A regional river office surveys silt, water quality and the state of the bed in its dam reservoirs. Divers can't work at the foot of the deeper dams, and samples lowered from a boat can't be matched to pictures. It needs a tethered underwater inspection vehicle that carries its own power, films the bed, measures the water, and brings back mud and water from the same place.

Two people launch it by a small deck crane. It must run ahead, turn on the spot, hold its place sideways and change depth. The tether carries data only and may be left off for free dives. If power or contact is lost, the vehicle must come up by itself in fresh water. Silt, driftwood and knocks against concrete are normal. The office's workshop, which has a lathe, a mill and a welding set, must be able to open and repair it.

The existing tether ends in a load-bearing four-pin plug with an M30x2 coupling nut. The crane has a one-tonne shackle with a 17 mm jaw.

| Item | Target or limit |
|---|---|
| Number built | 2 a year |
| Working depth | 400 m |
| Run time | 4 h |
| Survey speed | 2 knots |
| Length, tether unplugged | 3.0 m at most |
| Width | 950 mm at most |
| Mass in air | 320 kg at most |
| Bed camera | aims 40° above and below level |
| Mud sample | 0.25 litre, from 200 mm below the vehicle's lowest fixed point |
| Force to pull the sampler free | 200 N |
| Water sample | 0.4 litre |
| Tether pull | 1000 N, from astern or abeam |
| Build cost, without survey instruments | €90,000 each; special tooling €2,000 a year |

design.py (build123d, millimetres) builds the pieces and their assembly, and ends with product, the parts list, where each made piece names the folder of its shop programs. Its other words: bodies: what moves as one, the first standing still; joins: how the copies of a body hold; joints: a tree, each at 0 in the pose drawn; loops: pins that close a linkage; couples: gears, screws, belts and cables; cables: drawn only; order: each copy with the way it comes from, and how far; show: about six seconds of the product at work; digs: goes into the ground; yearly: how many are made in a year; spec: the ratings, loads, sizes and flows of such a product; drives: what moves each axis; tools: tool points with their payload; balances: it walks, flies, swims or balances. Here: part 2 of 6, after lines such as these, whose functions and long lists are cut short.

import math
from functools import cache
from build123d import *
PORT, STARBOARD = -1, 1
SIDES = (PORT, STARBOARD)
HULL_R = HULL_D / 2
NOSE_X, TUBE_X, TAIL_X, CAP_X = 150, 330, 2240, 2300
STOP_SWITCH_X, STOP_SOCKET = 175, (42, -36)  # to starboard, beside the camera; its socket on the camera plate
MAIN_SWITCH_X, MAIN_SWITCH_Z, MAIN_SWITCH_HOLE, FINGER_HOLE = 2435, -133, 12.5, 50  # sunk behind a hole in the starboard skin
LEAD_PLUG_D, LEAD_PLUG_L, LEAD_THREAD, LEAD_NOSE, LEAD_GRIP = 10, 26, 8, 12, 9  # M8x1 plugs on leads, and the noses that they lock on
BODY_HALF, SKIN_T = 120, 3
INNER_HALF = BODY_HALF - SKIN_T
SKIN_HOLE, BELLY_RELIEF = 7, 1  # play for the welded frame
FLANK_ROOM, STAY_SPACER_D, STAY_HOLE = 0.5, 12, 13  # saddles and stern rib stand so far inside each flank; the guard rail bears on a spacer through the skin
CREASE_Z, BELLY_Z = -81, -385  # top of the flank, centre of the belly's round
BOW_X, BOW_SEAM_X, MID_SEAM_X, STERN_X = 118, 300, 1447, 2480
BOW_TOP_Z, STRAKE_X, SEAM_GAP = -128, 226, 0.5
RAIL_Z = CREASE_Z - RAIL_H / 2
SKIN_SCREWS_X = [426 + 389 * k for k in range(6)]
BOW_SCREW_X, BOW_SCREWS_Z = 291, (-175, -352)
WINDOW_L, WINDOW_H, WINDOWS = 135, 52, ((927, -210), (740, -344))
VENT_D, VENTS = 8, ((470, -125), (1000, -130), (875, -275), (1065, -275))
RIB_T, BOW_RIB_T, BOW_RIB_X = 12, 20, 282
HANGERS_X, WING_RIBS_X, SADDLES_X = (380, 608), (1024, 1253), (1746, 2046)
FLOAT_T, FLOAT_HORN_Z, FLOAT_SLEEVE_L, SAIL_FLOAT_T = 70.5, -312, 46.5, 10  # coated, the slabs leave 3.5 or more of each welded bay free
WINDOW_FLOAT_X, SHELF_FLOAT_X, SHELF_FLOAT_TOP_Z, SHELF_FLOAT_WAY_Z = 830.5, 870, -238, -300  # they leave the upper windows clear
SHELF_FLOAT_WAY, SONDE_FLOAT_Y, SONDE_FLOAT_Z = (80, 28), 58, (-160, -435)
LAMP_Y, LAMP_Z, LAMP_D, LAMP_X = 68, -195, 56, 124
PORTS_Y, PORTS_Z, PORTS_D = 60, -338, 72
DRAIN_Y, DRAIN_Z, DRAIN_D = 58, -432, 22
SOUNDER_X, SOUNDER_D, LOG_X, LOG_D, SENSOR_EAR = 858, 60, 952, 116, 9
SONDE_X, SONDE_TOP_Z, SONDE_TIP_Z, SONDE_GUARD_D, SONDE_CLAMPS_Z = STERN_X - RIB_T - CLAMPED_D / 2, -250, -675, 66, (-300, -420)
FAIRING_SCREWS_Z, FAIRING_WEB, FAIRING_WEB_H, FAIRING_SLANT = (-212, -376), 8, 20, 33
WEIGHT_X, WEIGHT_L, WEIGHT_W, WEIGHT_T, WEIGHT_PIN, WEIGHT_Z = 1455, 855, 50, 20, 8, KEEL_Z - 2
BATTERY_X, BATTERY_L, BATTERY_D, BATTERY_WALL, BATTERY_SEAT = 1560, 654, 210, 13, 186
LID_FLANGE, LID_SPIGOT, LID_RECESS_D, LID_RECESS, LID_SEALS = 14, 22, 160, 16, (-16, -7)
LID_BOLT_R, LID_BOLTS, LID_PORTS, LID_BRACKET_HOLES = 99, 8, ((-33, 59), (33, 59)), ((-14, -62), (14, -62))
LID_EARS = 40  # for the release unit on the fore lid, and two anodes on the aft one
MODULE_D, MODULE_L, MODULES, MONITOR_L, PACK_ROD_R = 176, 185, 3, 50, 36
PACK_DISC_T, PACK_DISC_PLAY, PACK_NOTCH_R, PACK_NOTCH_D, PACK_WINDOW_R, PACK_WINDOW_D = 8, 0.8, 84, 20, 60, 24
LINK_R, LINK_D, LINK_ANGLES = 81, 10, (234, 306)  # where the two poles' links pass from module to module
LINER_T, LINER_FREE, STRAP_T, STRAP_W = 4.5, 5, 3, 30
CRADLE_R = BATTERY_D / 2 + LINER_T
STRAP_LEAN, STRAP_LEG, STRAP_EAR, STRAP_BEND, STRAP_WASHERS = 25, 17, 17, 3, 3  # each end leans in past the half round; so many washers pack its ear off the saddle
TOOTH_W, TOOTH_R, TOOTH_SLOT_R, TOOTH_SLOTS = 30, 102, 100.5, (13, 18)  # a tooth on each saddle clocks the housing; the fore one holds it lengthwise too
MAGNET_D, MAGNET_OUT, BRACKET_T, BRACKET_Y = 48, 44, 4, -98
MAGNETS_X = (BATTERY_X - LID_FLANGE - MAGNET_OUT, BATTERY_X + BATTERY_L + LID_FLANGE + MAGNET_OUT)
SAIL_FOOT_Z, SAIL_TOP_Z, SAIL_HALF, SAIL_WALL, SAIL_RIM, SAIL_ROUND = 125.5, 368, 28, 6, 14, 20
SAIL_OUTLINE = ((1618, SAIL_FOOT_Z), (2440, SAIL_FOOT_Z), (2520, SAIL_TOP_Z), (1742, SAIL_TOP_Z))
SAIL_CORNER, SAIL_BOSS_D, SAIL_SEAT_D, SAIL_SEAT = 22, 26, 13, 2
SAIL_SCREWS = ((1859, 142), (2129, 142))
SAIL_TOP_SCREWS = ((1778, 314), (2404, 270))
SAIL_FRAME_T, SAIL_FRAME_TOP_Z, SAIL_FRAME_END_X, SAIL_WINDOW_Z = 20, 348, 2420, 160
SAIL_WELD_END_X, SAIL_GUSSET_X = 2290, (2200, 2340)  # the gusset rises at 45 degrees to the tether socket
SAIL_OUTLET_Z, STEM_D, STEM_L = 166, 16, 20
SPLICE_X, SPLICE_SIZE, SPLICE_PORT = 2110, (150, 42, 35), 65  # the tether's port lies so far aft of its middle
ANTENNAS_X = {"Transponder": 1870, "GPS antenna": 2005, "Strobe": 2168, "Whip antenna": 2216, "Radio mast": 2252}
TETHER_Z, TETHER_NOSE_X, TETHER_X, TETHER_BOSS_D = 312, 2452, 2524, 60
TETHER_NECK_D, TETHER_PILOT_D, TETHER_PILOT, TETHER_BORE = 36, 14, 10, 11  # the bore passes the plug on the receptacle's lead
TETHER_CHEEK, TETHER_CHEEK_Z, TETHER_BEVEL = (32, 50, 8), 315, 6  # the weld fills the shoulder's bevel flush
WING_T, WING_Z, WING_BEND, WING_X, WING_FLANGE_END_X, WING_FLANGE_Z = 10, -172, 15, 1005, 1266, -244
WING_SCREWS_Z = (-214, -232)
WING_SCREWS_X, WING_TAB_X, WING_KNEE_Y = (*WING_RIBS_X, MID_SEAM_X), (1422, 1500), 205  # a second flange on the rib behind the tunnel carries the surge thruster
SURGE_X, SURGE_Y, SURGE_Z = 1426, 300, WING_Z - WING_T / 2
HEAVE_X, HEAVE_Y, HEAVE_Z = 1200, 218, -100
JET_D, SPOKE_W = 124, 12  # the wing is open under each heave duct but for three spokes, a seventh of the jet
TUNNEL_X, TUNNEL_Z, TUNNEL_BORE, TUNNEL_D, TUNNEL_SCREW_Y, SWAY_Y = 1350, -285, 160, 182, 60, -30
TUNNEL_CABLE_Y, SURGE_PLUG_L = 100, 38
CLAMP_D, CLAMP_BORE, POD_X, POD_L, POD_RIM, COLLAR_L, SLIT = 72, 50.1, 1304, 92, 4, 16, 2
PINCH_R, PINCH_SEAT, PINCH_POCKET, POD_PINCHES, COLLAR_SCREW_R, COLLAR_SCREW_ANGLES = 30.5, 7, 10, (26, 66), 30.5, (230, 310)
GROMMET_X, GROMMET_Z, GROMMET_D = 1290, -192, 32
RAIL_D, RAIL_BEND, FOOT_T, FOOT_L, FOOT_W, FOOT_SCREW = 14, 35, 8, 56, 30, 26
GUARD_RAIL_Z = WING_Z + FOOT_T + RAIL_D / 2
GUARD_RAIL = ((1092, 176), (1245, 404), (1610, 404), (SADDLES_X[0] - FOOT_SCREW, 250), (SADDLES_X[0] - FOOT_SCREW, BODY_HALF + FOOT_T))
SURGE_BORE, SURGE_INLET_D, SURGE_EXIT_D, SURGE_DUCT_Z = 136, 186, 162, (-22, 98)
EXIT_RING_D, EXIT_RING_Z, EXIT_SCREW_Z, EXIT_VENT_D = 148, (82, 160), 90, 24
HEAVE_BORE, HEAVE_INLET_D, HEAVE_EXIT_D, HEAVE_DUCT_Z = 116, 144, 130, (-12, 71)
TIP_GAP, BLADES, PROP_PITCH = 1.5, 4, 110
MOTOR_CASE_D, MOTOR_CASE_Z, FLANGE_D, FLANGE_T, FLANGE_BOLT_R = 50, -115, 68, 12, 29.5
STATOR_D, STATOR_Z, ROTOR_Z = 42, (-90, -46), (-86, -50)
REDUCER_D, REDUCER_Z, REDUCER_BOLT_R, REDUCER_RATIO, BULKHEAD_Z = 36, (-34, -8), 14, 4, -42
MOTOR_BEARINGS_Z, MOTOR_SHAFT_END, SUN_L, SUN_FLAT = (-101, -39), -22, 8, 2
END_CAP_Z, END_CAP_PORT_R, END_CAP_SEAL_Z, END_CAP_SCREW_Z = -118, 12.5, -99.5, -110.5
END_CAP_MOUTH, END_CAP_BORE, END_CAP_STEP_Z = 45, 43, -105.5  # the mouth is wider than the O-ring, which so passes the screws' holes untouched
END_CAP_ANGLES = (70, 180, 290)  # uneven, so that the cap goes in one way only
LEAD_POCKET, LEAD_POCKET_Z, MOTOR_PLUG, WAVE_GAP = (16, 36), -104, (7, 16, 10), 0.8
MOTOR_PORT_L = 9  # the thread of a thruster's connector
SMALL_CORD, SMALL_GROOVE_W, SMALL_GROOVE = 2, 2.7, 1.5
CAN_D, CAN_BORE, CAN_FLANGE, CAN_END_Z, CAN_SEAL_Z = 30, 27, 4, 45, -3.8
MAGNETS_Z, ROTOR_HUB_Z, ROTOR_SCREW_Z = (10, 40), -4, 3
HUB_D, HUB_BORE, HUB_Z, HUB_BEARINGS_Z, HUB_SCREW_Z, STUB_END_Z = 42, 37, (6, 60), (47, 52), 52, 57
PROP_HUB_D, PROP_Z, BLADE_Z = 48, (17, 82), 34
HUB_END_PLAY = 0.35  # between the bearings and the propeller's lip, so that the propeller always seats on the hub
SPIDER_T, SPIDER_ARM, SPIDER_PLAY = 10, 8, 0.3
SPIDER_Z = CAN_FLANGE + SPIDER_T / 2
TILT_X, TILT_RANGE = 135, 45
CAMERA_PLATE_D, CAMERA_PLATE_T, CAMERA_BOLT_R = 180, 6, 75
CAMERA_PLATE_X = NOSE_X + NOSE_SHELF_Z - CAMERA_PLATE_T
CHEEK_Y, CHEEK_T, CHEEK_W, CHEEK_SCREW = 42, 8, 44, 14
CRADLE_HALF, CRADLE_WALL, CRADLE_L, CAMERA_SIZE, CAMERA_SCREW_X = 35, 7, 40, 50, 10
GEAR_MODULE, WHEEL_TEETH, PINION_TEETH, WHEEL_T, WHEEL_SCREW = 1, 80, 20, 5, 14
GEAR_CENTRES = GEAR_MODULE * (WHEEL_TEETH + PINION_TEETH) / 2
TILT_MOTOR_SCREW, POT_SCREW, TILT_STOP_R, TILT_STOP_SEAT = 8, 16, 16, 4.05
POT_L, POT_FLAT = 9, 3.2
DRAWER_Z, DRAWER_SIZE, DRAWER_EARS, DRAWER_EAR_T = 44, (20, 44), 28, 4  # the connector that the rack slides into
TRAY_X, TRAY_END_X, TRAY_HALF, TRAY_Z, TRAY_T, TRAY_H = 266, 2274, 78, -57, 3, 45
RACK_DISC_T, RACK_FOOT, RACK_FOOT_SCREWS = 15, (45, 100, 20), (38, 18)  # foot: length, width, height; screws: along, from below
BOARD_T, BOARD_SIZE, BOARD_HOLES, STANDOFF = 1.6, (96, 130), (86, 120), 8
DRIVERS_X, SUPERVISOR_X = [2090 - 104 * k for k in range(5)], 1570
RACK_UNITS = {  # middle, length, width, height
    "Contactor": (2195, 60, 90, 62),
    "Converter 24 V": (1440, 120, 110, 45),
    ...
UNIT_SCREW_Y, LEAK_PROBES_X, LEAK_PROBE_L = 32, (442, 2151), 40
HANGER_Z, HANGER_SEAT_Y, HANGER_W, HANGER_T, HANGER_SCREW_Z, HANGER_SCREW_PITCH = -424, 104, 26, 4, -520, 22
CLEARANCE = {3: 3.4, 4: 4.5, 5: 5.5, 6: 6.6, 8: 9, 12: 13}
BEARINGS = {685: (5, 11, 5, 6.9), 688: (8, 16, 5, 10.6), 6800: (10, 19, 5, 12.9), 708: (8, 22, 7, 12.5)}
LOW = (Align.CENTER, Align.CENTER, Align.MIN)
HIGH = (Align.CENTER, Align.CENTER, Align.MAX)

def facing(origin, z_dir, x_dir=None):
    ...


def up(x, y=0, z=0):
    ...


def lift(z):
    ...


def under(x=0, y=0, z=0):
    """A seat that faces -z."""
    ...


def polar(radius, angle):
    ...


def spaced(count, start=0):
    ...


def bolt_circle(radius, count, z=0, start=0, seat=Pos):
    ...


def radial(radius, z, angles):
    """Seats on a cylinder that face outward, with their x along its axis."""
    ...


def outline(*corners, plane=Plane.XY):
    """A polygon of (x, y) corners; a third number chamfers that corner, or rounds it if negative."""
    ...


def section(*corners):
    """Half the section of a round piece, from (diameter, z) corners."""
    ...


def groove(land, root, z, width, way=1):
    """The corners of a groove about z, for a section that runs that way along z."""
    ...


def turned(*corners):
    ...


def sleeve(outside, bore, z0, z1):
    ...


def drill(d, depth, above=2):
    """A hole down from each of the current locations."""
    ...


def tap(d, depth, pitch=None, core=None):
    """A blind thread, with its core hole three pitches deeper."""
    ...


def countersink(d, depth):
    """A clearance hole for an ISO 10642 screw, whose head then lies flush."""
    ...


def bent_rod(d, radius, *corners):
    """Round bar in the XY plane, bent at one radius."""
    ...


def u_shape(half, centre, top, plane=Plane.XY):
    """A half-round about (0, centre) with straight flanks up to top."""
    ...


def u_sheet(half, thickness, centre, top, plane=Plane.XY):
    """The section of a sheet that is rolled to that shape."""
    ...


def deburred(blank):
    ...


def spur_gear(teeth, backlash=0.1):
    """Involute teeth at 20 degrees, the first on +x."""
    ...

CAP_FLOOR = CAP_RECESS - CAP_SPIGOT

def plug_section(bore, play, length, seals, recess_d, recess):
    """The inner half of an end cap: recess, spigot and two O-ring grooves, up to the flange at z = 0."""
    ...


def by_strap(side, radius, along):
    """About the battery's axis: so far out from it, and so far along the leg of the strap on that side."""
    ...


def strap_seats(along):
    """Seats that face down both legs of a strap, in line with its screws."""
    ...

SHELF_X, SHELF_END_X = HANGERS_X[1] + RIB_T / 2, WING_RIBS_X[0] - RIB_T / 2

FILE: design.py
@cache
def make_sonde_float():
    """One on each side of the sonde, between the main switch and the trim screws."""
    top, foot = SONDE_FLOAT_Z
    with BuildPart() as part:
        with BuildSketch():
            add(u_shape(INNER_HALF - 0.5, BELLY_Z + BELLY_RELIEF, top))
            with Locations((SONDE_FLOAT_Y, foot)):
                Rectangle(BODY_HALF, top - foot, align=(Align.MIN, Align.MIN), mode=Mode.INTERSECT)
        extrude(amount=FLOAT_T)
    return part.part


@cache
def make_fairing_float():
    """From the stern rib's aft face; it clears the heads of the screws there."""
    with BuildPart() as part:
        with BuildSketch():
            Circle(INNER_HALF - 0.1)
            split(bisect_by=Plane.YZ.offset(FAIRING_WEB))
        extrude(amount=FLOAT_T)
    return part.part


@cache
def make_float_sleeve():
    with BuildPart() as part:
        add(sleeve(15, 9, 0, FLOAT_SLEEVE_L))
    return part.part


@cache
def make_window_sleeve():
    with BuildPart() as part:
        add(sleeve(15, 9, 0, SHELF_END_X - WINDOW_FLOAT_X - FLOAT_T))
    return part.part


# ---------------------------------------------------------------- skins and covers


def belly_opening(x, length, angle, middle=0, depth=6 * SKIN_T, mode=Mode.SUBTRACT):
    """Cuts an opening square to the rolled belly, over that angle about the keel or about middle."""
    plane = Plane((0, 0, BELLY_Z), x_dir=(1, 0, 0), z_dir=(0, -1, 0)).rotated((middle - angle / 2, 0, 0))
    with BuildSketch(plane) as sketch:
        with Locations((x, SKIN_T / 2 - BODY_HALF)):
            Rectangle(length, depth)
    revolve(sketch.sketch, Axis((0, 0, BELLY_Z), (1, 0, 0)), angle, mode=mode)


HANGER_ANGLE = math.degrees(math.acos((BELLY_Z - HANGER_Z) / (BODY_HALF - SKIN_T / 2)))
SAMPLER_CABLES_X, SAMPLER_CABLES_L, SAMPLER_CABLES_ANGLE = 338, 30, 36


@cache
def fore_skin_blank():
    """In hull sizes."""
    with BuildPart() as part:
        extrude(u_sheet(BODY_HALF, SKIN_T, BELLY_Z, CREASE_Z, Plane.YZ.offset(BOW_SEAM_X)), MID_SEAM_X - SEAM_GAP / 2 - BOW_SEAM_X, dir=(1, 0, 0))
        with Locations(*[(STRAKE_X, side * (BODY_HALF - SKIN_T / 2), CREASE_Z) for side in SIDES]):
            Box(BOW_SEAM_X - STRAKE_X, SKIN_T, CREASE_Z - BOW_TOP_Z - SEAM_GAP, align=(Align.MIN, Align.CENTER, Align.MAX))
        with BuildSketch(Plane.XZ):
            with Locations(*WINDOWS):
                RectangleRounded(WINDOW_L, WINDOW_H, 6)
            with Locations((TUNNEL_X, TUNNEL_Z)):
                Circle(TUNNEL_BORE / 2)
            with Locations((GROMMET_X, GROMMET_Z)):
                Circle(GROMMET_D / 2)
            with Locations(*VENTS):
                Circle(VENT_D / 2)
            with Locations(*[(x, RAIL_Z) for x in SKIN_SCREWS_X[:3]], *[(x, z) for x in WING_SCREWS_X for z in WING_SCREWS_Z]):
                Circle(SKIN_HOLE / 2)
        extrude(amount=BODY_HALF, both=True, mode=Mode.SUBTRACT)
        belly_opening(SAMPLER_CABLES_X, SAMPLER_CABLES_L, SAMPLER_CABLES_ANGLE)
        belly_opening((SOUNDER_X + LOG_X) / 2 + 14, 196, 64)
        for x in HANGERS_X:
            for side in SIDES:
                belly_opening(x, 18, 10, side * HANGER_ANGLE)
    return part.part


@cache
def make_fore_skin():
    return deburred(fore_skin_blank())


@cache
def aft_skin_blank():
    """In hull sizes."""
    start = MID_SEAM_X + SEAM_GAP / 2
    with BuildPart() as part:
        extrude(u_sheet(BODY_HALF, SKIN_T, BELLY_Z, CREASE_Z, Plane.YZ.offset(start)), STERN_X - SEAM_GAP - start, dir=(1, 0, 0))
        with BuildSketch(Plane.XZ):
            with Locations(*[(x, RAIL_Z) for x in SKIN_SCREWS_X[3:]], *[(MID_SEAM_X, z) for z in WING_SCREWS_Z]):
                Circle(SKIN_HOLE / 2)
            with Locations((SADDLES_X[0], GUARD_RAIL_Z)):
                Circle(STAY_HOLE / 2)
        extrude(amount=BODY_HALF, both=True, mode=Mode.SUBTRACT)
        with Locations(facing((MAIN_SWITCH_X, BODY_HALF, MAIN_SWITCH_Z), (0, 1, 0))):
            drill(FINGER_HOLE, SKIN_T)
        for x in MAGNETS_X:
            belly_opening(x, MAGNET_D + 6, 28)
        belly_opening(SONDE_X, SONDE_GUARD_D + 8, 37)
    return part.part


@cache
def make_aft_skin():
    return deburred(aft_skin_blank())


def hull_end(half, top, length):
    """The round end of the lower body, about the middle of its ball: it bulges toward -x and runs on straight to x = length."""
    with BuildPart() as part:
        with BuildSketch(Plane.YZ):
            add(u_shape(half, 0, top))
            split(bisect_by=Plane.YZ)
        revolve(axis=Axis.Z, revolution_arc=180)
        if length:
            extrude(u_shape(half, 0, top, Plane.YZ), length, dir=(1, 0, 0))
    return part.part


BOW_CENTRE_X = BOW_X + BODY_HALF


@cache
def make_bow_cover():
    top, length = BOW_TOP_Z - BELLY_Z, BOW_SEAM_X - SEAM_GAP - BOW_CENTRE_X
    with BuildPart() as part:
        add(hull_end(BODY_HALF, top, length))
        add(hull_end(INNER_HALF + 0.1, top - SKIN_T, length), mode=Mode.SUBTRACT)
        with Locations((BOW_RIB_X - 1 - BOW_CENTRE_X, 0, top)):
            Box(BOW_RIB_T, 2 * INNER_HALF + 0.2, 2 * SKIN_T, align=(Align.MIN, Align.CENTER, Align.CENTER), mode=Mode.SUBTRACT)
        with BuildSketch(Plane.YZ):
            for y, z, d in ((LAMP_Y, LAMP_Z, LAMP_D + 3), (PORTS_Y, PORTS_Z, PORTS_D), (DRAIN_Y, DRAIN_Z, DRAIN_D)):
                with Locations((-y, z - BELLY_Z), (y, z - BELLY_Z)):
                    Circle(d / 2)
        extrude(amount=-BODY_HALF - 1, mode=Mode.SUBTRACT)
        with Locations(*[facing((BOW_SCREW_X - BOW_CENTRE_X, side * BODY_HALF, z - BELLY_Z), (0, side, 0)) for z in BOW_SCREWS_Z for side in SIDES]):
            drill(SKIN_HOLE, 2 * SKIN_T)
    return part.part


def fairing_shell():
    """Its rim is cut straight aft, so that the stern cover slides off over it; two webs take the screws, which are reached through the flood holes."""
    top = CREASE_Z - BELLY_Z
    with BuildPart() as part:
        add(hull_end(BODY_HALF, top, 0))
        add(hull_end(INNER_HALF, top - SKIN_T, 0), mode=Mode.SUBTRACT)
        with Locations(*[(-FAIRING_WEB / 2, 0, z - BELLY_Z) for z in FAIRING_SCREWS_Z]):
            Box(FAIRING_WEB, 2 * INNER_HALF + 2, FAIRING_WEB_H)
        with Locations(facing((0, 0, -BELLY_Z), (1, 0, 0), (0, 0, 1))):
            Cylinder(HULL_R + 1.5, 3 * BODY_HALF, mode=Mode.SUBTRACT)
        with Locations(*[facing((-FAIRING_WEB, 0, z - BELLY_Z), (-1, 0, 0)) for z in FAIRING_SCREWS_Z]):
            drill(CLEARANCE[8], FAIRING_WEB)
            drill(18, 0, above=BODY_HALF)
    return part.part


@cache
def make_stern_fairing():
    """Lies aslant, as it must to go into the printer."""
    with BuildPart() as part:
        with Locations(Rot(0, -FAIRING_SLANT, 0)):
            add(fairing_shell())
    return part.part


@cache
def make_drop_weight():
    with BuildPart() as part:
        Box(WEIGHT_L, WEIGHT_W, WEIGHT_T, align=(Align.MIN, Align.CENTER, Align.MAX))
        with Locations(*[(x - WEIGHT_X, 0) for x in MAGNETS_X]):
            drill(WEIGHT_PIN + 1, WEIGHT_T)
    return part.part


# ---------------------------------------------------------------- sail

SAIL_ORIGIN = SAIL_OUTLINE[0]


def on_sail(x, z, *rest):
    """Hull sizes as the sail's own, from the foot of its leading edge."""
    return (x - SAIL_ORIGIN[0], z - SAIL_ORIGIN[1], *rest)


def sail_face(inset=0, below=0):
    """The side of the sail, with its three free edges moved in by inset and its foot moved down by below."""
    front, back, back_top, front_top = [Vector(on_sail(*corner)) for corner in SAIL_OUTLINE]

    def on_edge(foot, top, way, height):
        slope = (top.X - foot.X) / top.Y
        return foot.X + slope * height + way * inset * math.hypot(1, slope), height

    height, corner = front_top.Y - inset, -max(SAIL_CORNER - inset, 12)
    return outline(on_edge(front, front_top, 1, -below), on_edge(back, back_top, -1, -below),
                   (*on_edge(back, back_top, -1, height), corner), (*on_edge(front, front_top, 1, height), corner))


TETHER_BOSS = ((26, TETHER_NOSE_X, -6), (TETHER_BOSS_D, TETHER_NOSE_X + 34, -50))  # (diameter, x) of the socket's bullet


def sail_room():
    """The hollow of a sail half at the depth of the frame, with the notches for the antennas and the cable."""
    with BuildSketch() as sketch:
        add(sail_face(SAIL_RIM, below=20))
        with Locations(*[on_sail(x, SAIL_TOP_Z) for x in ANTENNAS_X.values()]):
            Rectangle(SAIL_FRAME_T, 3 * SAIL_RIM)
        with Locations(on_sail(SAIL_OUTLINE[1][0], SAIL_OUTLET_Z)):
            Rectangle(80, SAIL_FRAME_T)
    return sketch.sketch


def tether_notch():
    with BuildSketch() as sketch:
        add(outline(*[on_sail(x, TETHER_Z + way * d / 2, *edge) for way in (1, -1) for d, x, *edge in (*TETHER_BOSS, (TETHER_BOSS_D, TETHER_X + 30))[::way]]))
        offset(amount=0.7)
    return sketch.sketch


@cache
def make_port_sail_half():
    """Lies on its inner face."""
    screws = [on_sail(*place) for place in (*SAIL_SCREWS, *SAIL_TOP_SCREWS)]
    with BuildPart() as part:
        extrude(sail_face(), SAIL_HALF)
        fillet(part.faces().sort_by(Axis.Z)[-1].edges().filter_by(lambda edge: edge.center().Y > 1), SAIL_ROUND)
        extrude(sail_room(), SAIL_FRAME_T / 2, mode=Mode.SUBTRACT)
        with BuildSketch():
            add(sail_face(SAIL_RIM, below=20))
            with Locations(*screws):
                Circle(SAIL_BOSS_D / 2, mode=Mode.SUBTRACT)
        extrude(amount=SAIL_HALF - SAIL_WALL, mode=Mode.SUBTRACT)
        extrude(tether_notch(), SAIL_HALF, mode=Mode.SUBTRACT)
        with Locations(*[(*place, SAIL_HALF) for place in screws[:2]]):
            drill(SAIL_SEAT_D, SAIL_SEAT)
            drill(CLEARANCE[6], SAIL_HALF)
        with Locations(*[(*place, SAIL_HALF) for place in screws[2:]]):
            countersink(6, SAIL_HALF)
    return part.part


@cache
def make_starboard_sail_half():
    with BuildPart() as part:
        add(mirror(make_port_sail_half(), Plane.YZ, mode=Mode.PRIVATE))
    return part.part


@cache
def make_sail_float():
    with BuildPart() as part:
        with BuildSketch():
            add(sail_face(SAIL_RIM + 1, below=-1))
            with Locations(*[on_sail(*place) for place in (*SAIL_SCREWS, *SAIL_TOP_SCREWS)]):
                RectangleRounded(46, 46, 10, mode=Mode.SUBTRACT)
            with Locations(on_sail(SPLICE_X - SPLICE_SIZE[0] / 2 - 5, SAIL_OUTLET_Z + 36)):
                Rectangle(500, 100, align=(Align.MIN, Align.MAX), mode=Mode.SUBTRACT)
            with Locations(on_sail(SAIL_TOP_SCREWS[1][0] - 23, SAIL_TOP_SCREWS[1][1] - 23)):  # room for the tether socket
                RectangleRounded(200, 200, 10, align=(Align.MIN, Align.MIN), mode=Mode.SUBTRACT)
        extrude(amount=SAIL_FLOAT_T)
    return part.part


@cache
def make_sail_frame():
    """Carries the antennas, and takes the tether's pull down into the hull: 1000 N abeam give 60 MPa above the weld."""
    top, end, half, (toe, crest) = SAIL_FRAME_TOP_Z, SAIL_FRAME_END_X, SAIL_FRAME_T / 2, SAIL_GUSSET_X
    with BuildPart() as part:
        with BuildSketch():
            add(outline(*[on_sail(*corner) for corner in ((1645, HULL_R), (SAIL_WELD_END_X, HULL_R), (SAIL_WELD_END_X + 15, 140), (2330, 140), (end, 230), (end, top, -8), (1757, top, -12))]))
            add(outline(*[on_sail(*corner, -12) for corner in ((1700, SAIL_WINDOW_Z), (toe, SAIL_WINDOW_Z), (crest, SAIL_WINDOW_Z + crest - toe), (crest, top - 20), (1830, top - 20), (1800, 280), (1760, 280))]), mode=Mode.SUBTRACT)
        extrude(amount=half, both=True)
        with Locations(*[(*on_sail(*place), half) for place in (*SAIL_SCREWS, *SAIL_TOP_SCREWS)]):
            drill(6, SAIL_FRAME_T)
        with Locations(*[facing((*on_sail(x, top), 0), (0, 1, 0)) for x in ANTENNAS_X.values()]):
            drill(12, 24)
        with Locations(facing((*on_sail(end, TETHER_Z), 0), (1, 0, 0))):
            add(turned((0, 2), (TETHER_PILOT_D, 2), (TETHER_PILOT_D, -TETHER_PILOT - 1), (0, -TETHER_PILOT - 1 - 0.3 * TETHER_PILOT_D)), mode=Mode.SUBTRACT)
            drill(TETHER_BORE, end - crest + 4)
    return part.part


@cache
def make_tether_cheek():
    """One on each side widens the sail frame to the socket's shoulder: 1000 N abeam give 45 MPa in the weld."""
    with BuildPart() as part:
        Box(*TETHER_CHEEK, align=LOW)
    return part.part


@cache
def make_tether_socket():
    """From the shoulder that is welded to the sail frame; the receptacle's lead runs through it."""
    length = TETHER_X - SAIL_FRAME_END_X
    (nose, nose_x, _), (boss, boss_x, blend) = TETHER_BOSS
    neck, neck_x = TETHER_NECK_D, nose_x + (TETHER_NECK_D - nose) * (boss_x - nose_x) / (boss - nose)
    with BuildPart() as part:
        revolve(section((TETHER_BORE, -TETHER_PILOT), (TETHER_PILOT_D - 0.2, -TETHER_PILOT, 0.5), (TETHER_PILOT_D - 0.2, 0), (neck, 0, TETHER_BEVEL), (neck, neck_x - SAIL_FRAME_END_X), (boss, boss_x - SAIL_FRAME_END_X, blend),
                        (TETHER_BOSS_D, length, -5), (20, length), (20, length - 19), (17.5, length - 19), (17.5, length - 26), (TETHER_BORE, length - 26)), Axis.Z)
    return part.part


# ---------------------------------------------------------------- wings


def jet_opening(side):
    """About the heave thruster's axis, with y outboard: two windows between the spokes, two thicknesses off the bend, and all that lies outboard of them."""
    with BuildSketch() as sketch:
        Circle(JET_D / 2)
        with Locations((side * (JET_D / 2 - JET_D), 0)):
            Rectangle(2 * JET_D, JET_D, align=(Align.CENTER, Align.MIN))
        with Locations((0, BODY_HALF + WING_BEND + 3 * WING_T + 0.5 - HEAVE_Y)):
            Rectangle(JET_D, JET_D, align=(Align.CENTER, Align.MAX), mode=Mode.SUBTRACT)
        Circle(CLAMP_D / 2, mode=Mode.SUBTRACT)
        Rectangle(4 * JET_D, SPOKE_W, mode=Mode.SUBTRACT)
        Rectangle(SPOKE_W, JET_D, align=(Align.CENTER, Align.MAX), mode=Mode.SUBTRACT)
        fillet(sketch.vertices(), 4)
    return sketch.sketch


@cache
def wing(side):
    """From the front of its root, on its upper face. Two flanges are bent down; between them the plate bridges the grommet and the tunnel's mouth.

    100 N on the surge duct give 15 MPa and 0.5 mm; its first mode in air, 35 Hz, lies above the propeller's 30.
    """
    outer, pod = WING_BEND + WING_T, POD_X + POD_L - 6 - WING_X
    tip, end, (tab, tail) = SURGE_Y - CLAMP_D / 2 - BODY_HALF, WING_FLANGE_END_X - WING_X, [x - WING_X for x in WING_TAB_X]
    relief = outer + WING_BEND
    corners = ((0, outer), (0, outer + 1), (165, tip), (pod, tip), (pod, WING_KNEE_Y - BODY_HALF, -25), (tail, relief + WING_T, -20), (tail, outer),
               (tab, outer), (tab, relief, -WING_T), (end, relief, -WING_T), (end, outer))
    with BuildPart() as part:
        with BuildSketch(Plane.XY.offset(-WING_T)):
            add(outline(*[(x, side * y, *edge) for x, y, *edge in corners]))
            with Locations(Pos(HEAVE_X - WING_X, side * (HEAVE_Y - BODY_HALF)) * Rot(0, 0, 90 - 90 * side)):
                add(jet_opening(side), mode=Mode.SUBTRACT)
                Circle(MOTOR_CASE_D / 2 + 0.5, mode=Mode.SUBTRACT)
        extrude(amount=WING_T)
        for start, stop in ((0, end), (tab, tail)):
            with BuildSketch(Plane.YZ.offset(start)):
                with Locations((side * outer, -outer)):
                    Circle(outer)
                    Circle(WING_BEND, mode=Mode.SUBTRACT)
                with Locations((side * outer / 2, -outer / 2)):
                    Rectangle(outer, outer, mode=Mode.INTERSECT)
                with Locations((side * WING_T / 2, -outer)):
                    Rectangle(WING_T, WING_Z - WING_FLANGE_Z - outer, align=(Align.CENTER, Align.MAX))
            extrude(amount=stop - start)
        with Locations(*[facing((x - WING_X, side * WING_T, z - WING_Z), (0, side, 0)) for x in WING_SCREWS_X for z in WING_SCREWS_Z]):
            drill(SKIN_HOLE, WING_T)
        with Locations(*[(seat.position.X - WING_X, seat.position.Y - side * BODY_HALF, 0) for seat in collar_seats(side)]):
            drill(5, WING_T)
        with Locations((GUARD_FOOT_SCREW_X - WING_X, side * (GUARD_RAIL[0][1] - BODY_HALF), 0)):
            drill(6, WING_T)
    return part.part


def collar_at(side):
    """Under the wing, with its slit aft."""
    return up(HEAVE_X, side * HEAVE_Y, WING_Z - WING_T - COLLAR_L) * Rot(0, 0, -90)


def collar_seats(side):
    return [collar_at(side) * under(*polar(COLLAR_SCREW_R, angle)) for angle in COLLAR_SCREW_ANGLES]


GUARD_FOOT_SCREW_X = GUARD_RAIL[0][0] + FOOT_SCREW + 8


@cache
def make_port_wing():
    return deburred(wing(PORT))


@cache
def make_starboard_wing():
    return deburred(wing(STARBOARD))


def pinch_seats(*places):
    return [facing((PINCH_SEAT, PINCH_R, z), (1, 0, 0)) for z in places]


def clamp_blank(length, rim, stock=0):
    bore = CLAMP_BORE - 2 * stock
    return turned((bore, 0, 1 + stock), (CLAMP_D, 0, rim), (CLAMP_D, length, rim), (bore, length, 1 + stock))


def slit_clamp(length, pinches, rim):
    """A ring for the motor housing, slit on +y, with M5 screws across the slit."""
    with BuildPart() as part:
        add(clamp_blank(length, rim))
        Box(SLIT, CLAMP_D, length, align=(Align.CENTER, Align.MIN, Align.MIN), mode=Mode.SUBTRACT)
        with Locations(*[(PINCH_SEAT, PINCH_R, z) for z in pinches]):
            Box(CLAMP_D / 2, PINCH_POCKET, PINCH_POCKET, align=(Align.MIN, Align.MIN, Align.CENTER), mode=Mode.SUBTRACT)
        with Locations(*pinch_seats(*pinches)):
            drill(PINCH_POCKET, 0, above=CLAMP_D / 2)
            drill(CLEARANCE[5], PINCH_SEAT)
            tap(5, 17.5)
    return part.part


@cache
def make_surge_pod():
    return slit_clamp(POD_L, POD_PINCHES, POD_RIM)


@cache
def make_heave_collar():
    with BuildPart() as part:
        add(slit_clamp(COLLAR_L, [COLLAR_L / 2], 1))
        with Locations(*[(*polar(COLLAR_SCREW_R, angle), COLLAR_L) for angle in COLLAR_SCREW_ANGLES]):
            drill(CLEARANCE[5], COLLAR_L)
    return part.part


GUARD_RAIL_PATH = [(x - GUARD_RAIL[0][0], y - GUARD_RAIL[0][1]) for x, y in GUARD_RAIL]


@cache
def make_guard_rail():
    return bent_rod(RAIL_D, RAIL_BEND, *GUARD_RAIL_PATH)


@cache
def make_rail_foot():
    """From its screw; the rail is welded on at -x."""
    with BuildPart() as part:
        with BuildSketch():
            with Locations((FOOT_W / 2 - FOOT_L / 2, 0)):
                SlotOverall(FOOT_L, FOOT_W)
            Circle(SKIN_HOLE / 2, mode=Mode.SUBTRACT)
        extrude(amount=FOOT_T)
    return part.part


@cache
def make_stay_spacer():
    length = SKIN_T + FLANK_ROOM
    with BuildPart() as part:
        revolve(section((CLEARANCE[6], 0), (STAY_SPACER_D, 0, 0.5), (STAY_SPACER_D, length, 0.5), (CLEARANCE[6], length)), Axis.Z)
    return part.part


# ---------------------------------------------------------------- thrusters: z runs from the housing's flange face toward the propeller

CAN_SEATS = bolt_circle(FLANGE_BOLT_R, 4, CAN_FLANGE + SPIDER_T, 45)
REDUCER_SEATS = bolt_circle(REDUCER_BOLT_R, 2, BULKHEAD_Z, seat=under)
SPIDER_ANGLES = spaced(4, 45)
END_CAP_SEATS = radial(MOTOR_CASE_D / 2 - 0.3, END_CAP_SCREW_Z, END_CAP_ANGLES)
END_CAP_TIP_Z, WAVE_Z = MOTOR_BEARINGS_Z[0] + BEARINGS[685][2], MOTOR_BEARINGS_Z[0] - WAVE_GAP


@cache
def make_motor_housing():
    bearing = BEARINGS[685][1]
    with BuildPart() as part:
        revolve(section((MOTOR_CASE_D, MOTOR_CASE_Z, 0.5), (MOTOR_CASE_D, -FLANGE_T), (FLANGE_D, -FLANGE_T, 2), (FLANGE_D, 0, 0.5), (REDUCER_D, 0, 0.8),
                        (REDUCER_D, REDUCER_Z[0]), (bearing, REDUCER_Z[0], 0.3), (bearing, MOTOR_BEARINGS_Z[1]), (9, MOTOR_BEARINGS_Z[1]), (9, BULKHEAD_Z),
                        (38, BULKHEAD_Z), (38, STATOR_Z[1]), (STATOR_D, STATOR_Z[1]), (STATOR_D, END_CAP_TIP_Z + 3), (END_CAP_BORE, END_CAP_TIP_Z + 1),
                        (END_CAP_BORE, END_CAP_STEP_Z + 2), (END_CAP_MOUTH, END_CAP_STEP_Z), (END_CAP_MOUTH, MOTOR_CASE_Z, 0.6)), Axis.Z)
        with Locations(*END_CAP_SEATS):
            countersink(3, 4)
        with Locations(*bolt_circle(FLANGE_BOLT_R, 4, 0, 45)):
            drill(4, FLANGE_T)
        with Locations(*bolt_circle(REDUCER_BOLT_R, 2, REDUCER_Z[0])):
            drill(CLEARANCE[3], REDUCER_Z[0] - BULKHEAD_Z)
    return part.part


def motor_cap_blank():
    pilot, land, step, bearing = END_CAP_MOUTH - 0.06, END_CAP_BORE - 0.06, END_CAP_STEP_Z - 0.2, BEARINGS[685][1]
    return turned((0, END_CAP_Z), (MOTOR_CASE_D, END_CAP_Z, 1), (MOTOR_CASE_D, MOTOR_CASE_Z, 0.3), (pilot, MOTOR_CASE_Z), (pilot, step, 0.5), (land, step),
                  *groove(land, END_CAP_BORE - 2 * SMALL_GROOVE, END_CAP_SEAL_Z, SMALL_GROOVE_W), (land, END_CAP_TIP_Z, 0.8),
                  (bearing, END_CAP_TIP_Z, 0.3), (bearing, WAVE_Z), (9, WAVE_Z), (9, WAVE_Z - 1.5), (0, WAVE_Z - 1.5))


@cache
def make_motor_cap():
    """Pushed in without turning, its connector already fitted. The ring pocket takes the plug and the slack of the stator's lead; the rear bearing floats on a wave washer."""
    with BuildPart() as part:
        add(motor_cap_blank())
        add(sleeve(*LEAD_POCKET[::-1], LEAD_POCKET_Z, END_CAP_TIP_Z), mode=Mode.SUBTRACT)
        with Locations(under(END_CAP_PORT_R, 0, END_CAP_Z)):
            tap(12, MOTOR_PORT_L + 2.5, 1.5, core=LEAD_POCKET_Z - END_CAP_Z + 0.5)  # bulkhead connector, M12x1.5
        with Locations(*radial(END_CAP_MOUTH / 2, END_CAP_SCREW_Z, END_CAP_ANGLES)):
            tap(3, 7)
    return part.part


@cache
def make_motor_shaft():
    """Its journals are k5; the flat drives the reducer's sun."""
    journal, _, width, _ = BEARINGS[685]
    rear, front = MOTOR_BEARINGS_Z[0] + width, MOTOR_BEARINGS_Z[1]
    with BuildPart() as part:
        revolve(section((0, rear - width), (journal, rear - width, 0.4), (journal, rear), (6.6, rear), (6.6, rear + 4), (8, rear + 4, 0.4), (8, front - 5, 0.4),
                        (6.6, front - 5), (6.6, front), (journal, front), (journal, MOTOR_SHAFT_END, 0.4), (0, MOTOR_SHAFT_END)), Axis.Z)
        with Locations((0, SUN_FLAT, MOTOR_SHAFT_END)):
            Box(journal, journal, SUN_L, align=(Align.CENTER, Align.MIN, Align.MAX), mode=Mode.SUBTRACT)
    return part.part


@cache
def make_coupling_rotor():
    with BuildPart() as part:
        revolve(section((8, ROTOR_HUB_Z, 0.4), (24, ROTOR_HUB_Z, 0.5), (24, MAGNETS_Z[0], 0.3), (19.95, MAGNETS_Z[0]), (19.95, MAGNETS_Z[1], 0.5), (8, MAGNETS_Z[1], 0.4)), Axis.Z)
        with Locations(*radial(12, ROTOR_SCREW_Z, [0])):
            drill(4, 10)
    return part.part

@cache
def make_sealing_can():
    land, stub, _, width, shoulder = REDUCER_D - 0.05, *BEARINGS[6800]
    with BuildPart() as part:
        revolve(section((CAN_BORE, REDUCER_Z[1], 0.5), (land, REDUCER_Z[1], 0.6), *groove(land, REDUCER_D - 2 * SMALL_GROOVE, CAN_SEAL_Z, SMALL_GROOVE_W), (land, 0),
                        (FLANGE_D, 0, 0.5), (FLANGE_D, CAN_FLANGE, 0.5), (CAN_D, CAN_FLANGE), (CAN_D, CAN_END_Z, 1), (shoulder - 0.4, CAN_END_Z), (shoulder - 0.4, HUB_BEARINGS_Z[0]),
                        (stub, HUB_BEARINGS_Z[0]), (stub, STUB_END_Z, 0.3), (0, STUB_END_Z), (0, CAN_END_Z - 4), (CAN_BORE, CAN_END_Z - 4)), Axis.Z)
        with Locations(lift(STUB_END_Z)):
            tap(5, 8)
        with Locations(*bolt_circle(FLANGE_BOLT_R, 4, CAN_FLANGE, 45)):
            drill(CLEARANCE[4], CAN_FLANGE)
    return part.part


@cache
def make_propeller_hub():
    seat = BEARINGS[6800][1]
    with BuildPart() as part:
        revolve(section((HUB_BORE, HUB_Z[0], 0.5), (HUB_D, HUB_Z[0], 0.5), (HUB_D, HUB_Z[1], 0.8), (seat, HUB_Z[1], 0.5), (seat, HUB_BEARINGS_Z[0]), (16.5, HUB_BEARINGS_Z[0]),
                        (16.5, CAN_END_Z + 0.8), (32, CAN_END_Z + 0.8), (32, MAGNETS_Z[1]), (HUB_BORE, MAGNETS_Z[1])), Axis.Z)
        with Locations(*radial(HUB_D / 2, HUB_SCREW_Z, spaced(2, 45))):
            tap(3, 7)
    return part.part


@cache
def make_ptfe_ring():
    """Captive between the outer magnet ring and the can's flange."""
    with BuildPart() as part:
        revolve(section((CAN_D + 0.3, HUB_Z[0], 0.4), (HUB_BORE + 0.08, HUB_Z[0]), (HUB_BORE + 0.08, MAGNETS_Z[0], 0.4), (CAN_D + 0.3, MAGNETS_Z[0])), Axis.Z)
    return part.part


def propeller(bore, hand):
    """Four wide-tipped blades for a duct of that bore, on a cup that caps the hub and holds its bearings in."""
    tip, lip, (foot, nose) = bore / 2 - TIP_GAP, STUB_END_Z + HUB_END_PLAY, PROP_Z
    with BuildPart() as blade:
        for radius, chord, thickness in ((19, 27, 6.5), (0.62 * tip, 0.66 * tip, 4.5), (tip + 1, 0.82 * tip, 2.6)):
            pitch_angle = math.degrees(math.atan(PROP_PITCH / (2 * math.pi * radius)))
            with BuildSketch(Plane.YZ.offset(radius)):
                with Locations((0, BLADE_Z)):
                    Ellipse(chord / 2, thickness / 2, rotation=hand * pitch_angle)
        loft()
        Cylinder(tip, nose, align=LOW, mode=Mode.INTERSECT)
    with BuildPart() as part:
        revolve(section((0, foot), (PROP_HUB_D, foot, 1), (PROP_HUB_D, nose, -21), (0, nose)), Axis.Z)
        with PolarLocations(0, BLADES):
            add(blade.part)
        revolve(section((0, foot), (HUB_D + 0.3, foot), (HUB_D + 0.3, HUB_Z[1]), (18.6, HUB_Z[1]), (18.6, lip), (16, lip), (16, nose - 16), (0, nose - 16)), Axis.Z, mode=Mode.SUBTRACT)
        with Locations(*radial(PROP_HUB_D / 2, HUB_SCREW_Z, spaced(2, 45))):
            countersink(3, 5)
    return part.part


@cache
def make_port_surge_propeller():
    return propeller(SURGE_BORE, -1)


@cache
def make_starboard_surge_propeller():
    return propeller(SURGE_BORE, 1)


@cache
def make_port_heave_propeller():
    return propeller(HEAVE_BORE, -1)


@cache
def make_starboard_heave_propeller():
    return propeller(HEAVE_BORE, 1)


@cache
def make_sway_propeller():
    return propeller(TUNNEL_BORE, 1)


def spider(bore):
    """Four arms, clamped on the can's flange, that carry a duct of that bore."""
    with BuildPart() as part:
        with BuildSketch():
            for angle in SPIDER_ANGLES[:2]:
                Rectangle(bore, SPIDER_ARM, rotation=angle)
            Circle(bore / 2 - SPIDER_PLAY, mode=Mode.INTERSECT)
            Circle(FLANGE_D / 2 + 1)
            Circle(HUB_D / 2 + 2, mode=Mode.SUBTRACT)
        extrude(amount=SPIDER_T)
        with Locations(*bolt_circle(FLANGE_BOLT_R, 4, SPIDER_T, 45)):
            drill(CLEARANCE[4], SPIDER_T)
        with Locations(*radial(bore / 2 - SPIDER_PLAY, SPIDER_T / 2, SPIDER_ANGLES)):
            tap(4, 16)
    return part.part


@cache
def make_surge_spider():
    return spider(SURGE_BORE)


@cache
def make_heave_spider():
    return spider(HEAVE_BORE)


@cache
def make_sway_spider():
    return spider(TUNNEL_BORE)


def duct_seats(inlet, outlet, ends, z, angles):
    """Seats just under the tapered outside of a duct."""
    return radial((inlet + (outlet - inlet) * (z - ends[0]) / (ends[1] - ends[0])) / 2 - 0.5, z, angles)


SURGE_DUCT_SEATS = duct_seats(SURGE_INLET_D, SURGE_EXIT_D, SURGE_DUCT_Z, SPIDER_Z, SPIDER_ANGLES)
EXIT_RING_SEATS = duct_seats(SURGE_INLET_D, SURGE_EXIT_D, SURGE_DUCT_Z, EXIT_SCREW_Z, spaced(2, 90))
HEAVE_DUCT_SEATS = duct_seats(HEAVE_INLET_D, HEAVE_EXIT_D, HEAVE_DUCT_Z, SPIDER_Z, SPIDER_ANGLES)
TUNNEL_SEATS = radial(TUNNEL_D / 2 - 0.2, SPIDER_Z, SPIDER_ANGLES)


@cache
def make_surge_duct():
    (front, back), recess = SURGE_DUCT_Z, EXIT_RING_D + 0.2
    with BuildPart() as part:
        revolve(section((SURGE_BORE, front, -20), (SURGE_INLET_D, front, -3), (SURGE_EXIT_D, back, -2), (recess, back, 0.8), (recess, EXIT_RING_Z[0]), (SURGE_BORE, EXIT_RING_Z[0])), Axis.Z)
        with Locations(*SURGE_DUCT_SEATS):
            countersink(4, 26)
        with Locations(*EXIT_RING_SEATS):
            countersink(4, 10)
    return part.part


@cache
def make_exit_ring():
    front, back = EXIT_RING_Z
    with BuildPart() as part:
        revolve(section((SURGE_BORE, front, 0.5), (EXIT_RING_D, front, 0.8), (EXIT_RING_D, back, 1.5), (SURGE_BORE, back, 1)), Axis.Z)
        with Locations(*radial(EXIT_RING_D / 2, EXIT_SCREW_Z, spaced(2, 90))):
            drill(4, 8)
        with Locations(*radial(EXIT_RING_D / 2, SURGE_DUCT_Z[1] + 6, spaced(2))):
            drill(EXIT_VENT_D, 8)
    return part.part


@cache
def make_heave_duct():
    foot, top = HEAVE_DUCT_Z
    with BuildPart() as part:
        revolve(section((HEAVE_BORE, foot, -10), (HEAVE_INLET_D, foot, -2), (HEAVE_EXIT_D, top, -2), (HEAVE_BORE, top, -3)), Axis.Z)
        with Locations(*HEAVE_DUCT_SEATS):
            countersink(4, 15)
    return part.part


@cache
def make_tunnel():
    """In the sway thruster's sizes. The ribs on both sides are tacked with it between them, as their gauge."""
    half = INNER_HALF - 0.5
    with BuildPart() as part:
        add(sleeve(TUNNEL_D, TUNNEL_BORE, SWAY_Y - half, SWAY_Y + half))
        with Locations(*TUNNEL_SEATS):
            countersink(4, 14)
        with Locations(*[seat for side in SIDES for seat in radial(TUNNEL_D / 2, SWAY_Y + side * TUNNEL_SCREW_Y, spaced(2))]):
            drill(6, 14)
        with Locations(*radial(TUNNEL_D / 2, SWAY_Y - TUNNEL_CABLE_Y, [90])):
            drill(20, 14)
    return part.part


# ---------------------------------------------------------------- battery housing

LID_SEATS = bolt_circle(LID_BOLT_R, LID_BOLTS, LID_FLANGE, 22.5)
LID_FLOOR = LID_RECESS - LID_SPIGOT


@cache
def make_battery_tube():
    bore, seat = BATTERY_D - 2 * BATTERY_WALL, LID_SPIGOT + 3
    with BuildPart() as part:
        revolve(section((BATTERY_SEAT + 2, 0), (BATTERY_D, 0), (BATTERY_D, BATTERY_L), (BATTERY_SEAT + 2, BATTERY_L), (BATTERY_SEAT, BATTERY_L - 3), (BATTERY_SEAT, BATTERY_L - seat),
                        (bore, BATTERY_L - seat - 3), (bore, seat + 3), (BATTERY_SEAT, seat), (BATTERY_SEAT, 3)), Axis.Z)
        with Locations(*bolt_circle(LID_BOLT_R, LID_BOLTS, BATTERY_L, 22.5), *bolt_circle(LID_BOLT_R, LID_BOLTS, 0, 22.5, under)):
            tap(5, 13)
        for x, width in zip(SADDLES_X, TOOTH_SLOTS):
            with Locations((0, TOOTH_SLOT_R, x - BATTERY_X)):
                Box(BATTERY_D, BATTERY_WALL, width, align=(Align.CENTER, Align.MIN, Align.CENTER), mode=Mode.SUBTRACT)
    return part.part


@cache
def make_battery_lid():
    with BuildPart() as part:
        revolve(section(*plug_section(BATTERY_SEAT, 0.1, LID_SPIGOT, LID_SEALS, LID_RECESS_D, LID_RECESS), (BATTERY_D, 0, 0.5), (BATTERY_D, LID_FLANGE, 1), (0, LID_FLANGE)), Axis.Z)
        with Locations(*LID_SEATS):
            drill(CLEARANCE[5], LID_FLANGE)
        with Locations(*bolt_circle(LID_BOLT_R, 2, LID_FLANGE)):
            drill(5, LID_FLANGE)  # two of its own screws jack it out
        with Locations(*bolt_circle(LID_EARS, 2, LID_FLANGE)):
            tap(5, 12)
        with Locations(*[(*port, LID_FLANGE) for port in LID_PORTS]):
            tap(12, 16, 1.5, core=LID_FLANGE - LID_FLOOR)  # bulkhead connectors, M12x1.5
        with Locations(*[(*hole, LID_FLANGE) for hole in LID_BRACKET_HOLES]):
            tap(6, 10)
        with Locations(*bolt_circle(PACK_ROD_R, 3, LID_FLOOR, 90, under)):
            tap(6, 11)
    return part.part


def pack_disc_blank():
    d = BATTERY_D - 2 * BATTERY_WALL - PACK_DISC_PLAY
    return turned((40, 0, 0.5), (d, 0, 2), (d, PACK_DISC_T, 2), (40, PACK_DISC_T, 0.5))


@cache
def make_pack_disc():
    """One at each end of the cell stack carries it in the tube's bore; the notch passes the release unit's lead."""
    with BuildPart() as part:
        add(pack_disc_blank())
        with Locations(*bolt_circle(PACK_ROD_R, 3, PACK_DISC_T, 90)):
            drill(CLEARANCE[6], PACK_DISC_T)
        with Locations(*[(*polar(LINK_R, angle), PACK_DISC_T) for angle in LINK_ANGLES]):
            drill(LINK_D, PACK_DISC_T)
        with Locations(*bolt_circle(PACK_WINDOW_R, 6, PACK_DISC_T)):
            drill(PACK_WINDOW_D, PACK_DISC_T)
        with Locations((0, PACK_NOTCH_R, PACK_DISC_T)):
            drill(PACK_NOTCH_D, PACK_DISC_T)
    return part.part


@cache
def make_battery_strap():
    """A screw through each ear draws it up onto its packing washers, which squeezes the liner by a tenth; a washer comes out if it is long, or when the liner has set."""
    t, outer = STRAP_T, CRADLE_R + STRAP_T
    end = ((CRADLE_R, 0), (CRADLE_R, STRAP_LEG, -STRAP_BEND - t), (outer + STRAP_EAR, STRAP_LEG), (outer + STRAP_EAR, STRAP_LEG - t), (outer, STRAP_LEG - t, -STRAP_BEND), (outer, 0))
    with BuildPart() as part:
        with BuildSketch():
            Circle(outer)
            Circle(CRADLE_R, mode=Mode.SUBTRACT)
            add(outline((0, 0), by_strap(STARBOARD, BATTERY_D, 0), (0, BATTERY_D), by_strap(PORT, BATTERY_D, 0)), mode=Mode.SUBTRACT)
            for side in SIDES:
                add(outline(*[(*by_strap(side, radius, along), *edge) for radius, along, *edge in end]))
        extrude(amount=STRAP_W / 2, both=True)
        with Locations(*strap_seats(STRAP_LEG - t)):
            drill(CLEARANCE[6], t)
    return part.part


@cache
def make_magnet_bracket():
    """In the battery lid's sizes, from its outer face."""
    t, reach, top = BRACKET_T, MAGNET_OUT + 14, LID_BRACKET_HOLES[0][1] + 10
    with BuildPart() as part:
        extrude(outline((top, 0), (BRACKET_Y, 0, -2 * t - 1), (BRACKET_Y, reach), (BRACKET_Y + t, reach), (BRACKET_Y + t, t, -t - 1), (top, t), plane=Plane.YZ), 24, both=True)
        with Locations(*[(*hole, t) for hole in LID_BRACKET_HOLES], facing((0, BRACKET_Y + t, MAGNET_OUT), (0, 1, 0))):
            drill(CLEARANCE[6], t)
    return part.part


# ---------------------------------------------------------------- camera head, about the tilt axis: x aft, y up, z to port

CHEEK_END = CAMERA_PLATE_X - TILT_X
CHEEK_SEATS = [(side * (CHEEK_Y + CHEEK_T / 2), way * CHEEK_SCREW) for side in SIDES for way in (-1, 1)]
CRADLE_FLOOR = -CAMERA_SIZE / 2 - 6


@cache
def make_camera_plate():
    with BuildPart() as part:
        with BuildSketch():
            Circle(CAMERA_PLATE_D / 2)
            with Locations((0, -11)):
                RectangleRounded(60, 78, 12, mode=Mode.SUBTRACT)
            with PolarLocations(CAMERA_BOLT_R, 4, 45):
                Circle(CLEARANCE[5] / 2, mode=Mode.SUBTRACT)
            with Locations(*CHEEK_SEATS):
                Circle(CLEARANCE[4] / 2, mode=Mode.SUBTRACT)
        extrude(amount=CAMERA_PLATE_T)
        with Locations(*[(side * DRAWER_EARS, DRAWER_Z, CAMERA_PLATE_T) for side in SIDES]):
            drill(3, CAMERA_PLATE_T)
        with Locations((*STOP_SOCKET, CAMERA_PLATE_T)):
            drill(LEAD_THREAD, CAMERA_PLATE_T)  # panel socket, M8x1
    return part.part


@cache
def make_tilt_cheek():
    """From its inner face. One cheek takes the gearmotor, the other the potentiometer and the stop pin."""
    _, seat, width, _ = BEARINGS[688]
    with BuildPart() as part:
        with BuildSketch():
            Circle(CHEEK_W / 2)
            Rectangle(CHEEK_END, CHEEK_W, align=(Align.MIN, Align.CENTER))
            SlotArc(CenterArc((0, 0), TILT_STOP_R, 90 - TILT_RANGE - 1, 2 * TILT_RANGE + 2, mode=Mode.PRIVATE), 5, mode=Mode.SUBTRACT)
        extrude(amount=CHEEK_T)
        with Locations(under()):
            drill(seat, width)
            drill(13.5, CHEEK_T)
        with Locations(under(GEAR_CENTRES)):
            drill(6, CHEEK_T)
        with Locations(under(GEAR_CENTRES, TILT_MOTOR_SCREW), under(GEAR_CENTRES, -TILT_MOTOR_SCREW)):
            countersink(3, CHEEK_T)
        with Locations(under(POT_SCREW), under(-POT_SCREW)):
            drill(3, CHEEK_T)
        with Locations(*[facing((CHEEK_END, way * CHEEK_SCREW, CHEEK_T / 2), (1, 0, 0)) for way in (-1, 1)]):
            tap(4, 11)
    return part.part


@cache
def make_camera_cradle():
    inner, top = CRADLE_HALF - CRADLE_WALL, 12
    with BuildPart() as part:
        extrude(outline((top, -CRADLE_HALF), (CRADLE_FLOOR, -CRADLE_HALF, -3), (CRADLE_FLOOR, CRADLE_HALF, -3), (top, CRADLE_HALF), (top, inner),
                        (-CAMERA_SIZE / 2, inner, -4.5), (-CAMERA_SIZE / 2, -inner, -4.5), (top, -inner), plane=Plane.YZ), CRADLE_L / 2, both=True)
        with Locations(lift(CRADLE_HALF)):
            drill(8, 2 * CRADLE_HALF)
        with Locations(*[(way * WHEEL_SCREW, 0, CRADLE_HALF) for way in (-1, 1)]):
            drill(3, CRADLE_WALL + 1)
        with Locations(under(0, -TILT_STOP_R, -CRADLE_HALF)):
            drill(TILT_STOP_SEAT, CRADLE_WALL + 1)
        with Locations(*[facing((way * CAMERA_SCREW_X, CRADLE_FLOOR, 0), (0, -1, 0)) for way in (-1, 1)]):
            drill(CLEARANCE[4], 7)
    return part.part


@cache
def make_trunnion():
    """From the cradle's outer face; pressed into it, and captive between its collar and the bearing. The flat turns the potentiometer."""
    collar, end = CHEEK_Y - CRADLE_HALF, CHEEK_Y + CHEEK_T + POT_L - CRADLE_HALF
    with BuildPart() as part:
        revolve(section((0, -CRADLE_WALL), (8.04, -CRADLE_WALL, 0.5), (8.04, 0), (10, 0), (10, collar), (8, collar), (8, end, 0.5), (0, end)), Axis.Z)
        with Locations((0, POT_FLAT, end)):
            Box(8, 8, POT_L, align=(Align.CENTER, Align.MIN, Align.MAX), mode=Mode.SUBTRACT)
    return part.part


@cache
def make_tilt_wheel():
    with BuildPart() as part:
        extrude(spur_gear(WHEEL_TEETH), WHEEL_T, dir=(0, 0, 1))
        with Locations(lift(WHEEL_T)):
            drill(10.1, WHEEL_T)
        with Locations(*[(way * WHEEL_SCREW, 0, WHEEL_T) for way in (-1, 1)]):
            countersink(3, WHEEL_T)
    return part.part


PINION_T, PINION_HUB = WHEEL_T + 2, 8


@cache
def make_tilt_pinion():
    with BuildPart() as part:
        extrude(spur_gear(PINION_TEETH), PINION_T, dir=(0, 0, 1))
        Cylinder(7, PINION_HUB, align=HIGH)
        with Locations(lift(PINION_T)):
            drill(4, PINION_T + PINION_HUB)
        with Locations(*radial(7, -PINION_HUB / 2, [90])):
            drill(3, 6.5)
    return part.part


# ---------------------------------------------------------------- electronics rack

RACK_FEET_X = (TRAY_X, CAP_X + CAP_FLOOR)
FOOT_SCREWS_X = (RACK_FEET_X[0] + RACK_FOOT[0] - 10, RACK_FEET_X[1] - RACK_FOOT[0] + 10)
BOARD_POSTS = [(x + a * BOARD_HOLES[0] / 2, b * BOARD_HOLES[1] / 2) for x in (*DRIVERS_X, SUPERVISOR_X) for a in (-1, 1) for b in (-1, 1)]
UNIT_SCREWS = [(x, side * UNIT_SCREW_Y) for x, *_ in RACK_UNITS.values() for side in SIDES]
